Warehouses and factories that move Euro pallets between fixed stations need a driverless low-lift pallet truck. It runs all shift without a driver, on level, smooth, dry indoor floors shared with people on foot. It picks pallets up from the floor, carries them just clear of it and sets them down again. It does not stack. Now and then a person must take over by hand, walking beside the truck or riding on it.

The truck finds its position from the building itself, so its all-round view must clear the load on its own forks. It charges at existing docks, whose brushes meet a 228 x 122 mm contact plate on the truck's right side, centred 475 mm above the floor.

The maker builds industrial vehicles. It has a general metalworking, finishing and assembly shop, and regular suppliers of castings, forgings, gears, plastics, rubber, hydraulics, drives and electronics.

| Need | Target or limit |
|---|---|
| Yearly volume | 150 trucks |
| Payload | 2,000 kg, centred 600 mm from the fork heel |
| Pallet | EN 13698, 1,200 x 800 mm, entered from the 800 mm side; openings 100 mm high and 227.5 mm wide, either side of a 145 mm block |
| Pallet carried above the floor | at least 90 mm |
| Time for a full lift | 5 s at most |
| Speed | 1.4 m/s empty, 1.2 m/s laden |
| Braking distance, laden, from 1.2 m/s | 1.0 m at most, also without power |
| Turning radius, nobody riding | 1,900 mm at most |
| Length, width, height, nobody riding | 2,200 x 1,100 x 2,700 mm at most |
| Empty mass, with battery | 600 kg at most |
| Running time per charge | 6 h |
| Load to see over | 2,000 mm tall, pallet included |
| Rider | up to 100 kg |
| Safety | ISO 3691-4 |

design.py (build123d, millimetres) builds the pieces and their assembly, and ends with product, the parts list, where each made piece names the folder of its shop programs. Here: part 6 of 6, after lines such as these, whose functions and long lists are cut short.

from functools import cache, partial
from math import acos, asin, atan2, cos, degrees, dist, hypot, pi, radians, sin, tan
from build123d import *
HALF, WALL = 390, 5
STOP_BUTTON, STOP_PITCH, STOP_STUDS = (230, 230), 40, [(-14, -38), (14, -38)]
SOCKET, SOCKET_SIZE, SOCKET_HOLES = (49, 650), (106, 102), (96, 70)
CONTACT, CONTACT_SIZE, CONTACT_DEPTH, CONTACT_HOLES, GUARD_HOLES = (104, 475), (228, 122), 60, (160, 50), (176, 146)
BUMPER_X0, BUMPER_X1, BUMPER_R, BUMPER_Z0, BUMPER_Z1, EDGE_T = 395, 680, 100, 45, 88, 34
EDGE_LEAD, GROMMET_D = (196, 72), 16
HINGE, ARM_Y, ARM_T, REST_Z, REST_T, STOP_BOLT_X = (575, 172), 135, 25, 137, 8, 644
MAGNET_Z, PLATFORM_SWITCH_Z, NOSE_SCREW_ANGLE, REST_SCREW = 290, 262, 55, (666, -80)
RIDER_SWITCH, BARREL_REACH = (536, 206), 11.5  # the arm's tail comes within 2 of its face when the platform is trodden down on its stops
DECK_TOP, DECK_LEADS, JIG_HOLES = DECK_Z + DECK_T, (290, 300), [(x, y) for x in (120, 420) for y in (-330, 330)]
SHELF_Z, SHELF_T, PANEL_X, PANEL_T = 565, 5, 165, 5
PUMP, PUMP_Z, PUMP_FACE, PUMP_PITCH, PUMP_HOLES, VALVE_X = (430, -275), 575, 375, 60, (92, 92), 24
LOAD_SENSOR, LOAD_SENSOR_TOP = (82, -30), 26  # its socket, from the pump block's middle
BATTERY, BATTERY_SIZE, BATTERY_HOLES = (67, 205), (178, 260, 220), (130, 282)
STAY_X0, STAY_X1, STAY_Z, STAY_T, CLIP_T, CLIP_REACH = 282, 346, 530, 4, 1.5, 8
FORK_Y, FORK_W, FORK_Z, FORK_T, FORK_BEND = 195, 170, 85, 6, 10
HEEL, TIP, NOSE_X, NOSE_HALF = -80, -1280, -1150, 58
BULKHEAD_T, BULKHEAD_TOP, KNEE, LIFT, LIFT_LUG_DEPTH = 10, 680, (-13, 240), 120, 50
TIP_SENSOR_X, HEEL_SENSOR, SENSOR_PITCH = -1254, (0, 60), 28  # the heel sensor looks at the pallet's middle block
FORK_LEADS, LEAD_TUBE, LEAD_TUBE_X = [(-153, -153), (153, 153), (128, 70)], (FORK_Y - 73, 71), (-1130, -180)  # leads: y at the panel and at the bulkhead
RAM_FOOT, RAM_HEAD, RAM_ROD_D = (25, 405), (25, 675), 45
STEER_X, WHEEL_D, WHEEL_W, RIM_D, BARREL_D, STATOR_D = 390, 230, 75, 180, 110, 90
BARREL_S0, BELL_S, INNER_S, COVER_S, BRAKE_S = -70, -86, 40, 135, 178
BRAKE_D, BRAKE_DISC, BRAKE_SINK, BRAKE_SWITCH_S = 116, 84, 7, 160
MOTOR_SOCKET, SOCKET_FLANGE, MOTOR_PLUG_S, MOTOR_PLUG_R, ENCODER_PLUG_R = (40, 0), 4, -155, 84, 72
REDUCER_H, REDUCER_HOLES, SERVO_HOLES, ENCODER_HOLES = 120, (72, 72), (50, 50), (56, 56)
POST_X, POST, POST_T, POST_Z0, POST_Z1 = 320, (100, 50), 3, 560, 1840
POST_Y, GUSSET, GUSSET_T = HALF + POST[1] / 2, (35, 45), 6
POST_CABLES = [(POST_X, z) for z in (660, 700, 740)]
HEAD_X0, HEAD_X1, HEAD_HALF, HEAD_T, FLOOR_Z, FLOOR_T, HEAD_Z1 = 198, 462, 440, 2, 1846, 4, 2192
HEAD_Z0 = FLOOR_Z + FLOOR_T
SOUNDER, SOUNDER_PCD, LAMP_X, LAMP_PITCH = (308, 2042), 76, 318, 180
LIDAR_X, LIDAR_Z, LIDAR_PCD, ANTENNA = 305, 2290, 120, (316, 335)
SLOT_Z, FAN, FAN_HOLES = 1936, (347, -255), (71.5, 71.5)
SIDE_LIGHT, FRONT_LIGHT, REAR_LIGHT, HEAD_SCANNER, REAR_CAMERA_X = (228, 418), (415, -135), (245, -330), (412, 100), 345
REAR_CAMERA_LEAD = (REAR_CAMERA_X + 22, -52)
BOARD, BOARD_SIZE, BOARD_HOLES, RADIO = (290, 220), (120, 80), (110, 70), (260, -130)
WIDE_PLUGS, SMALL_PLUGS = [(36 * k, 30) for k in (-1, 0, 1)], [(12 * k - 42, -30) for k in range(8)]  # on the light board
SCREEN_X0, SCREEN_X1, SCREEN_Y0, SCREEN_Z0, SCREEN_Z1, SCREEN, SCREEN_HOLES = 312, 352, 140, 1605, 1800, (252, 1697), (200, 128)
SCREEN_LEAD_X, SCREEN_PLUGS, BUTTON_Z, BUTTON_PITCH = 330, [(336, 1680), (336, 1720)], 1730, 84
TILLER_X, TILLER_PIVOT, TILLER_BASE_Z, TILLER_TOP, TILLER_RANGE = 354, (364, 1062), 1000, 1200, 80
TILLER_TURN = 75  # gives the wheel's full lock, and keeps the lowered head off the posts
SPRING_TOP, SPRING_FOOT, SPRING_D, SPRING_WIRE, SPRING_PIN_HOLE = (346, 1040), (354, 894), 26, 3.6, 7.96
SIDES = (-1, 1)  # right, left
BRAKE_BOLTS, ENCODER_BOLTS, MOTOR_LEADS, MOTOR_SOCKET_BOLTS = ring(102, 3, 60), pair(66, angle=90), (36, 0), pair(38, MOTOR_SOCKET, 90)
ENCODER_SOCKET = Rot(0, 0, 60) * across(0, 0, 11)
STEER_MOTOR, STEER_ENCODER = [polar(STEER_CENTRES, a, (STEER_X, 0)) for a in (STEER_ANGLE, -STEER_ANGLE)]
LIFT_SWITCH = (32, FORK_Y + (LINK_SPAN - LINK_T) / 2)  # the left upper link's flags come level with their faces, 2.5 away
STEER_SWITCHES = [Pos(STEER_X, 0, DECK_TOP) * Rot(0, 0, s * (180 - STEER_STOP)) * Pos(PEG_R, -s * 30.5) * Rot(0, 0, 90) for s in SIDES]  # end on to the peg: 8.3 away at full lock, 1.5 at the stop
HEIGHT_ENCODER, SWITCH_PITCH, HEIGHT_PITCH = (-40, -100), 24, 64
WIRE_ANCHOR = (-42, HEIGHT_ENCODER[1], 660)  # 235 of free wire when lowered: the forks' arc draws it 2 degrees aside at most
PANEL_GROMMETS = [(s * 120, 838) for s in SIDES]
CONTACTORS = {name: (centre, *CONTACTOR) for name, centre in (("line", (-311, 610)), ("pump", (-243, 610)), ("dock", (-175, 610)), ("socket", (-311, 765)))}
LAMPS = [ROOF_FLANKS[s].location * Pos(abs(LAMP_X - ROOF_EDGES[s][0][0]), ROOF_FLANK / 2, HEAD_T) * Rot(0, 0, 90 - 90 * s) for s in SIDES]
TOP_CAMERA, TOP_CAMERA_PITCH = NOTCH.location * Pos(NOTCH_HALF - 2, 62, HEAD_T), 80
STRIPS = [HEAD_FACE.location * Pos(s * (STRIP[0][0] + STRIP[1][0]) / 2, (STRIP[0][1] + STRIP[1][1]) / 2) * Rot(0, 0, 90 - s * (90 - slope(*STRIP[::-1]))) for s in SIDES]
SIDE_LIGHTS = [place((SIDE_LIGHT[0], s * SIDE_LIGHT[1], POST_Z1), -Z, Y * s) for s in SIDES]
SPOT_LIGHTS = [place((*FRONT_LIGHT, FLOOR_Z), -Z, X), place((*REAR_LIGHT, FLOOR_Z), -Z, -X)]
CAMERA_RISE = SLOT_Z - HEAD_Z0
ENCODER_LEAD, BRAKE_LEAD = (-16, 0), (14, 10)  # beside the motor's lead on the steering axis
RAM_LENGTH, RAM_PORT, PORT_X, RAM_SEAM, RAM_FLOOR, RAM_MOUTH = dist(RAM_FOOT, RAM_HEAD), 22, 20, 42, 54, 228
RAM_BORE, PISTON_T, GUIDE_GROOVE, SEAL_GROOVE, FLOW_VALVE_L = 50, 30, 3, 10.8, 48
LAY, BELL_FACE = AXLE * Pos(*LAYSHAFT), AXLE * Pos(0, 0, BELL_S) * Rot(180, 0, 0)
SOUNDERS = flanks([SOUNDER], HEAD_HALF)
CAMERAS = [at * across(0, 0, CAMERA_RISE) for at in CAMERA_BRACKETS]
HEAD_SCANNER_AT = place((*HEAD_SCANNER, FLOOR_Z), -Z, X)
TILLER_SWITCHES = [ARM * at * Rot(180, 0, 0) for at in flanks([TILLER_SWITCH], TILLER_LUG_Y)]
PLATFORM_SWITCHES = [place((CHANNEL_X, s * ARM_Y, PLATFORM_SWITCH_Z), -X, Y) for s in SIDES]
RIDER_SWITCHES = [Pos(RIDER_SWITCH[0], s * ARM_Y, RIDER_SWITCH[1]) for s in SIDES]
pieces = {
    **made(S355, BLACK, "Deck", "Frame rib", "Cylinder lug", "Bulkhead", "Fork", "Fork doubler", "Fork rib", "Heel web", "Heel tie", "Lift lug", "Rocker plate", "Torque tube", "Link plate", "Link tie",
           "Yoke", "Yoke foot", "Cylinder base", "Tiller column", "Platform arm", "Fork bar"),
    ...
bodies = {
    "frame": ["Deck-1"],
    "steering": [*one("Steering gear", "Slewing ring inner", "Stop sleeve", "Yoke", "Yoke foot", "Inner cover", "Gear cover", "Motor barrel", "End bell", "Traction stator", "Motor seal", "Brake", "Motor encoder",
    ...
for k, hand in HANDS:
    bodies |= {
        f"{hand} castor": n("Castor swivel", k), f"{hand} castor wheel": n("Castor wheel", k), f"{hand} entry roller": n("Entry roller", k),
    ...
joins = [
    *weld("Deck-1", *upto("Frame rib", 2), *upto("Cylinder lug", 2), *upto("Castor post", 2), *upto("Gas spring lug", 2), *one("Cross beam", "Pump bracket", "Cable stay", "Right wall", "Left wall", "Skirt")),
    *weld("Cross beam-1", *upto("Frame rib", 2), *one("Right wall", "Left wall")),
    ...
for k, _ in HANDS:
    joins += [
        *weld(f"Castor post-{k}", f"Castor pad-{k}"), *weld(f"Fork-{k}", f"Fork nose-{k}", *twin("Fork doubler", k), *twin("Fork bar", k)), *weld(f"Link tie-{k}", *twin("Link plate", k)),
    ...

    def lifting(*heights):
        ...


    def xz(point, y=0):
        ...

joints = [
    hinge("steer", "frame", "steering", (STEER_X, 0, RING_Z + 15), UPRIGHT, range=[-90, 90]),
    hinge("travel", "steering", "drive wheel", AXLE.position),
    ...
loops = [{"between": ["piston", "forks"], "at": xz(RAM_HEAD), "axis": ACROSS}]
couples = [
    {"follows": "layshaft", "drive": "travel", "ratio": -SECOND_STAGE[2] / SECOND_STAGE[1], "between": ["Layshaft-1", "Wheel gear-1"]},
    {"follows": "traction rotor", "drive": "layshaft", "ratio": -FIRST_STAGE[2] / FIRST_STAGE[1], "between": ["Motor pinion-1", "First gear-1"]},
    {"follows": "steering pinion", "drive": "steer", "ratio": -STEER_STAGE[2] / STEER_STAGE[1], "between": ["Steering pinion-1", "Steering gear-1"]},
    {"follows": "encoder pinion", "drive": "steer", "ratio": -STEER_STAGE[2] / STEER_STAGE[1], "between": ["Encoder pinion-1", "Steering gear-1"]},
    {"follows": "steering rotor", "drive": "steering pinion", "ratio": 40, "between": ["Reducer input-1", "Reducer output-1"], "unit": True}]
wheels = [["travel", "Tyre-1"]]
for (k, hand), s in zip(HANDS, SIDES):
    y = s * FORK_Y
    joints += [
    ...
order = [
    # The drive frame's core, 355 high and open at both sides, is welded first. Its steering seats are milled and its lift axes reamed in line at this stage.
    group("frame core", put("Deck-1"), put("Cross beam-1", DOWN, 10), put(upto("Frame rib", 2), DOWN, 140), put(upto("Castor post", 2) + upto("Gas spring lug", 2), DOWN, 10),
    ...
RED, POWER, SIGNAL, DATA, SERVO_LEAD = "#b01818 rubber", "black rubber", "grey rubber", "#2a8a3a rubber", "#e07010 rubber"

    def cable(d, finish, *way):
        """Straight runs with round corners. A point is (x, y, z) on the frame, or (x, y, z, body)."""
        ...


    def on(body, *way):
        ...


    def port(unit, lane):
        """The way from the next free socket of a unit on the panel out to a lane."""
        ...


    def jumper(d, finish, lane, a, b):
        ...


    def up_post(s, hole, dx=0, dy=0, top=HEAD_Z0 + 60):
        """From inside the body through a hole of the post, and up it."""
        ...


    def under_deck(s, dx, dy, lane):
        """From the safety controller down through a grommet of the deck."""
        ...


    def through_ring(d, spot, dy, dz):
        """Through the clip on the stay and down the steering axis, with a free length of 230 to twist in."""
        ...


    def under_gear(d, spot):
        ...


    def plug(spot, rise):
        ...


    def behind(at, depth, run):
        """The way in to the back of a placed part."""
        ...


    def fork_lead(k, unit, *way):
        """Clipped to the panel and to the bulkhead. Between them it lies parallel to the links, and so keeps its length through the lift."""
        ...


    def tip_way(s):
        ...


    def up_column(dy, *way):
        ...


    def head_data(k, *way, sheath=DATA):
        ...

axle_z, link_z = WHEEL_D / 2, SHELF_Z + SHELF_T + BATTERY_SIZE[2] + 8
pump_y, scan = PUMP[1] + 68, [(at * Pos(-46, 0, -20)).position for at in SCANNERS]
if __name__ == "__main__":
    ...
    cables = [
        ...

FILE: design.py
        # Motors, brake and encoders
        cable(12, SERVO_LEAD, *port("Traction drive", 286), *through_ring(12, (0, 0), 0, 3.8), *under_gear(12, (0, MOTOR_PLUG_S)), (STEER_X, MOTOR_PLUG_S, axle_z + MOTOR_PLUG_R, "steering")),
        cable(10, SERVO_LEAD, *on("steering", *[(STEER_X, s, axle_z + MOTOR_LEADS[0]) for s in (BELL_S, -64)])),  # the winding's three tails, crimped into the socket
        cable(6, DATA, *port("Safety controller", 282), *through_ring(6, ENCODER_LEAD, -3.5, -5.5), *under_gear(6, (ENCODER_LEAD[0], -130)),
              *on("steering", *behind(BELL_FACE * ENCODER_SOCKET, -ENCODER_PLUG_R, -26))),
        cable(6, POWER, *port("Brake module", 256), (256, 3.5, STAY_Z + CLIP_T + 4.5), *through_ring(6, BRAKE_LEAD, 3.5, -5.5), *under_gear(6, (122, BRAKE_LEAD[1])),
              *on("steering", (STEER_X + 105, 135, 262), (STEER_X + 64, BRAKE_SWITCH_S - 3, axle_z + 62), (STEER_X + 64, BRAKE_SWITCH_S - 3, axle_z + 16))),  # both coils and the release switch
        jumper(4, POWER, 262, "Traction drive", "Brake module"), jumper(5, SIGNAL, 288, "Safety controller", "Brake module"),
        jumper(6, DATA, 290, "Safety controller", "Traction drive"),
        cable(9, SERVO_LEAD, *port("Steering drive", 330), (390, STEER_MOTOR[1], DECK_TOP + REDUCER_H + 85), (STEER_MOTOR[0] - 44, STEER_MOTOR[1], DECK_TOP + REDUCER_H + 85)),
        cable(5, SIGNAL, *port("Safety controller", 298), (298, STEER_ENCODER[1], 640), (298, STEER_ENCODER[1], DECK_TOP + 38), (STEER_ENCODER[0] - 42, STEER_ENCODER[1], DECK_TOP + 38)),
        cable(5, SIGNAL, *port("Computer", 272), (272, HEIGHT_ENCODER[1], 650), (272, HEIGHT_ENCODER[1], DECK_TOP + 20), (HEIGHT_ENCODER[0] + 20, HEIGHT_ENCODER[1], DECK_TOP + 20)),
        # Tiller
        cable(5, SIGNAL, *port("Computer", 268), (285, 0, 725), (TILLER_X - 31, 0, 725)),
        cable(7, POWER, *port("Safety controller", 290), *up_column(0, (TILLER_X + 22, 0, TILLER_BASE_Z + 20)),
              *on("tiller arm", (TILLER_PIVOT[0] + 22, 0, TILLER_PIVOT[1] + 25), (TILLER_PIVOT[0] + 3, 0, TILLER_TOP - 70), (TILLER_PIVOT[0] + 3, 0, TILLER_TOP - 22))),

        *[cable(3, SIGNAL, *port("Safety controller", 284), *up_column(s * 5.5, (TILLER_X + 22, s * 7, TILLER_BASE_Z + 4), (at.position.X, s * 7, at.position.Z - 4))) for s, at in zip(SIDES, TILLER_SWITCHES)],
        # 24 V and control
        jumper(5, SIGNAL, 245, "Converter", "Ethernet switch"), jumper(6, SIGNAL, 275, "Converter", "Computer"), jumper(6, SIGNAL, 283, "Converter", "Safety controller"),
        jumper(6, DATA, 268, "Computer", "Ethernet switch"), jumper(5, SIGNAL, 280, "Computer", "Safety controller"),
        jumper(5, SIGNAL, 258, "Computer", "Traction drive"), jumper(5, SIGNAL, 258, "Traction drive", "Steering drive"),
        *[jumper(4, SIGNAL, 273 + 4 * k, "Safety controller", name) for k, name in enumerate(("Traction drive", "Steering drive", *CONTACTORS))],
        *[cable(4, SIGNAL, *port("Computer", 262), (262, s * PANEL_GROMMETS[1][0], 790), (255, s * PANEL_GROMMETS[1][0], PANEL_GROMMETS[1][1] - 7),
                (BATTERY[0] + 80, s * PANEL_GROMMETS[1][0], PANEL_GROMMETS[1][1] - 7), (BATTERY[0] + 78, s * 160, 825), (BATTERY[0] + 78, s * 160, link_z - 8)) for s in SIDES],
        cable(5, SIGNAL, *port("Safety controller", 300), (305, -50, 680), (PUMP[0] + VALVE_X, -60, PUMP_Z + 70), (PUMP[0] + VALVE_X, -120, PUMP_Z), (PUMP[0] + VALVE_X, PUMP[1] + 108, PUMP_Z)),
        # Pilot contacts
        cable(4, SIGNAL, *port("Safety controller", 276), (276, -250, 500), (CONTACT[0], -290, CONTACT[1] + 12), (CONTACT[0], -HALF - CONTACT_DEPTH, CONTACT[1] + 12)),
        cable(4, SIGNAL, *port("Safety controller", 274), (270, -345, SOCKET[1] + 20), (215, -377, SOCKET[1]), (SOCKET[0] + 41, -377, SOCKET[1])),
        # Stop circuit
        cable(5, SIGNAL, *port("Safety controller", 280), (280, STOP_BUTTON[1], 790), (280, STOP_BUTTON[1], 850), (STOP_BUTTON[0] + 28, STOP_BUTTON[1], 850)),
        cable(5, SIGNAL, *port("Safety controller", 298), (300, 200, 690), *up_post(1, 1, -4, -6, BUTTON_Z), (POST_X + POST[0] / 2, POST_Y, BUTTON_Z)),
        *[cable(6, SIGNAL, *under_deck(s, -6, 0, 286), (360, s * 345, 290), (500, s * 345, 270), (530, s * 335, p.Z + 10), tuple(p)) for s, p in zip(SIDES, scan)],
        cable(4, SIGNAL, *under_deck(1, 6, 8, 292), (420, 215, 285), (572, EDGE_LEAD[0], 270), (568, *EDGE_LEAD), (BUMPER_X1, *EDGE_LEAD)),
        *[cable(4, SIGNAL, *under_deck(s, 6, -8, 278), (440, s * 212, 270), (512, s * 205, PLATFORM_SWITCH_Z), *behind(at, -19, -19)) for s, at in zip(SIDES, PLATFORM_SWITCHES)],
        *[cable(4, SIGNAL, *under_deck(s, 12, 0, 283), (440, s * 218, 284), (512, s * 200, 250), (RIDER_SWITCH[0] - 14, s * (ARM_Y + 18), 250), *behind(at, -19, -22)) for s, at in zip(SIDES, RIDER_SWITCHES)],
        *[cable(4, SIGNAL, *port("Safety controller", 294), (294, at.position.Y, 630), *behind(at, -21, -70)) for at in STEER_SWITCHES],
        *[cable(4, SIGNAL, *port("Safety controller", lane), (lane, 260, 520), (lane, 260, low), (LIFT_SWITCH[0], 260, low), (LIFT_SWITCH[0], 260, z), (LIFT_SWITCH[0], LIFT_SWITCH[1] + 11, z))
          for lane, low, z in ((304, DECK_TOP + 50, DECK_TOP + 10), (310, SHELF_Z - 70, SHELF_Z - 10))],
        # Fork sensors and the lift encoder's wire
        *[fork_lead(k, "Safety controller", *tip_way(s)) for k, s in enumerate(SIDES)],
        fork_lead(2, "Computer", (HEEL + 72, FORK_LEADS[2][1], HEEL_SENSOR[1]), (HEEL + 72, *HEEL_SENSOR), (HEEL + BULKHEAD_T + 34, *HEEL_SENSOR)),
        cable(0.8, "steel", (*HEIGHT_ENCODER, DECK_TOP + 48), (*WIRE_ANCHOR, "forks")),  # its M5 end stud screws into the tab
        # Load pressure sensor, round the front of the pump motor
        cable(5, SIGNAL, *port("Safety controller", 302), (305, -58, 672), (PUMP[0] + LOAD_SENSOR[0], -130, 650), (PUMP[0] + LOAD_SENSOR[0], PUMP[1] + LOAD_SENSOR[1], 650),
              (PUMP[0] + LOAD_SENSOR[0], PUMP[1] + LOAD_SENSOR[1], PUMP_Z + LOAD_SENSOR_TOP)),
        # Pressure hose, DN6
        cable(12, POWER, (PUMP[0] - 20, PUMP[1] + 70, PUMP_Z), (PUMP[0] - 20, -140, PUMP_Z), (330, -85, 480), (215, 0, RAM_FOOT[1] + RAM_PORT),
              (RAM_FOOT[0] + PORT_X + FLOW_VALVE_L + 34, 0, RAM_FOOT[1] + RAM_PORT, "cylinder")),
        # Screen and head. The light board's 24 V pair and its CAN pair share one four-way plug.
        cable(7, SIGNAL, *port("Computer", 290), *up_post(1, 2, 5, 6, SCREEN[1] - 120), (SCREEN_LEAD_X, POST_Y + 8, SCREEN[1]), (SCREEN_LEAD_X, SCREEN[0] + 92, SCREEN[1])),
        cable(6, SIGNAL, *port("Converter", 308), (308, -40, 690), (308, 200, 660), *up_post(1, 0, -5, 8), *plug((WIDE_PLUGS[1][0] + 3, WIDE_PLUGS[1][1]), 50)[::-1]),
        cable(5, SIGNAL, *port("Computer", 270), (290, 280, POST_CABLES[0][1]), *up_post(1, 0, 4, 0), *plug((WIDE_PLUGS[1][0] - 3, WIDE_PLUGS[1][1]), 50)[::-1]),
        head_data(0, (LIDAR_X, -40, 2100), (LIDAR_X, 0, HEAD_Z1 - 40), (LIDAR_X, 0, LIDAR_Z)),
        head_data(1, (340, -60, 2050), *behind(TOP_CAMERA, 0, 50)),
        head_data(2, (340, -80, SLOT_Z), *behind(CAMERAS[0], 0, 60)),
        head_data(3, (*REAR_CAMERA_LEAD, HEAD_Z0 + 84), (*REAR_CAMERA_LEAD, FLOOR_Z - 40), (REAR_CAMERA_X + 50, -35, FLOOR_Z - CAMERA_RISE), *behind(CAMERAS[1], 0, 45), sheath=POWER),
        head_data(4, (350, -40, HEAD_Z0 + 120), *behind(HEAD_SCANNER_AT, 0, 110)),
        head_data(5, (*RADIO, HEAD_Z0 + 100), (*RADIO, HEAD_Z0 + 30)),
        *[cable(3, POWER, (RADIO[0] - 20, RADIO[1] + 25 * s, HEAD_Z0 + 30), (RADIO[0] - 20, RADIO[1] + 25 * s, 2080), (ANTENNA[0], s * ANTENNA[1], 2130), (ANTENNA[0], s * ANTENNA[1], HEAD_Z1 - 12)) for s in SIDES],
        *[cable(5, SIGNAL, *plug(WIDE_PLUGS[k], 170), (LAMP_X - 40, s * 300, 2090), *behind(at, 0, 50)) for k, s, at in zip((0, 2), SIDES, LAMPS)],
        *[cable(4, SIGNAL, *plug(spot, 70 + 10 * k), *way) for k, (spot, way) in enumerate(zip(SMALL_PLUGS, (
            behind(SIDE_LIGHTS[0], 0, 80), behind(SIDE_LIGHTS[1], 0, 90), behind(SPOT_LIGHTS[0], 0, 110), behind(SOUNDERS[0], 30, 50), behind(SOUNDERS[1], 30, 50),
            behind(STRIPS[1], 14, 40), behind(SPOT_LIGHTS[1], 0, 130), [(*FAN, HEAD_Z0 + 150), (*FAN, HEAD_Z0 + 21)])))],
        cable(4, SIGNAL, *behind(STRIPS[1] * Pos(-40, 0), 14, 30)[::-1], *behind(STRIPS[0] * Pos(-40, 0), 14, 30))]  # loops on to the second strip

    product = {
        "name": "Autonomous pallet truck, driverless vehicle for 2000 kg",
        "yearly": 150,
        "pieces": pieces, "bodies": bodies, "joins": joins, "joints": joints, "loops": loops, "couples": couples,
        "stops": [
            {"joint": "lift", "at": 0, "between": ["Piston-1", "Cylinder base-1"]}, {"joint": "lift", "at": LIFT, "between": ["Piston-1", "Cylinder gland-1"]},
            {"joint": "tiller turn", "at": -TILLER_TURN, "between": ["Tiller peg screw-1", "Tiller stop screw-1"]}, {"joint": "tiller turn", "at": TILLER_TURN, "between": ["Tiller peg screw-1", "Tiller stop screw-2"]},
            {"joint": "tiller", "at": 0, "between": ["Tiller cheek-1", "Tiller base-1"]}, {"joint": "tiller", "at": TILLER_RANGE, "between": ["Tiller cheek-1", "Tiller base-1"]},
            {"joint": "platform", "at": 0, "between": ["Platform arm-1", "Platform magnet-1"]}, {"joint": "platform", "at": 90, "between": ["Platform arm-1", "Stop bolt-1"]}],
        "springs": [{"copy": "Tiller spring-1", "from": ["tiller column", xz(SPRING_FOOT)], "to": ["tiller arm", xz(SPRING_TOP)]}],
        "rolls": {"along": [1, 0, 0], "wheels": wheels},
        "drives": [
            {"joint": "travel", "by": ["Traction stator-1", "Traction rotor-1"], "rated": 105, "peak": 300, "speed": 700, "brake": True},
            {"joint": "steer", "by": ["Steering motor-1", "Steering rotor-1"], "rated": 150, "peak": 400, "speed": 60},
            {"joint": "lift", "by": ["Cylinder tube-1", "Piston-1"], "rated": 25000, "peak": 29000, "speed": 38, "brake": True}],
        "tools": [{"on": "Fork-1", "at": [HEEL - 600, -FORK_Y, FORK_Z], "payload_kg": 1000}, {"on": "Fork-2", "at": [HEEL - 600, FORK_Y, FORK_Z], "payload_kg": 1000}],
        "carries": [{"on": ["Fork-1", "Fork-2"], "newtons": 19600}],
        "cables": cables, "order": order,
        "show": [{"move": {"roll": -450}, "seconds": 1.5}, *lifting(30, 60, 90, LIFT), {"light": True, "seconds": 0.3}, {"move": {"roll": 300}, "seconds": 1.5},
                 {"move": {"steer": 60, "tiller turn": 50, "tiller": 40}, "seconds": 1}, {"move": {"steer": 0, "tiller turn": 0, "tiller": 0}, "seconds": 1}, *lifting(90, 60, 30, 0)],
        "spec": {"grams": 500000, "volts": 51.2, "watts": 450, "run_hours": 6,
                 "flows": [{"of": "hydraulic oil", "bar": 150, "in": [RAM_FOOT[0] + PORT_X + FLOW_VALVE_L + 30, 0, RAM_FOOT[1] + RAM_PORT], "out": [RAM_FOOT[0], 0, RAM_FOOT[1] + RAM_FLOOR - 2], "bore": 5}]},
    }
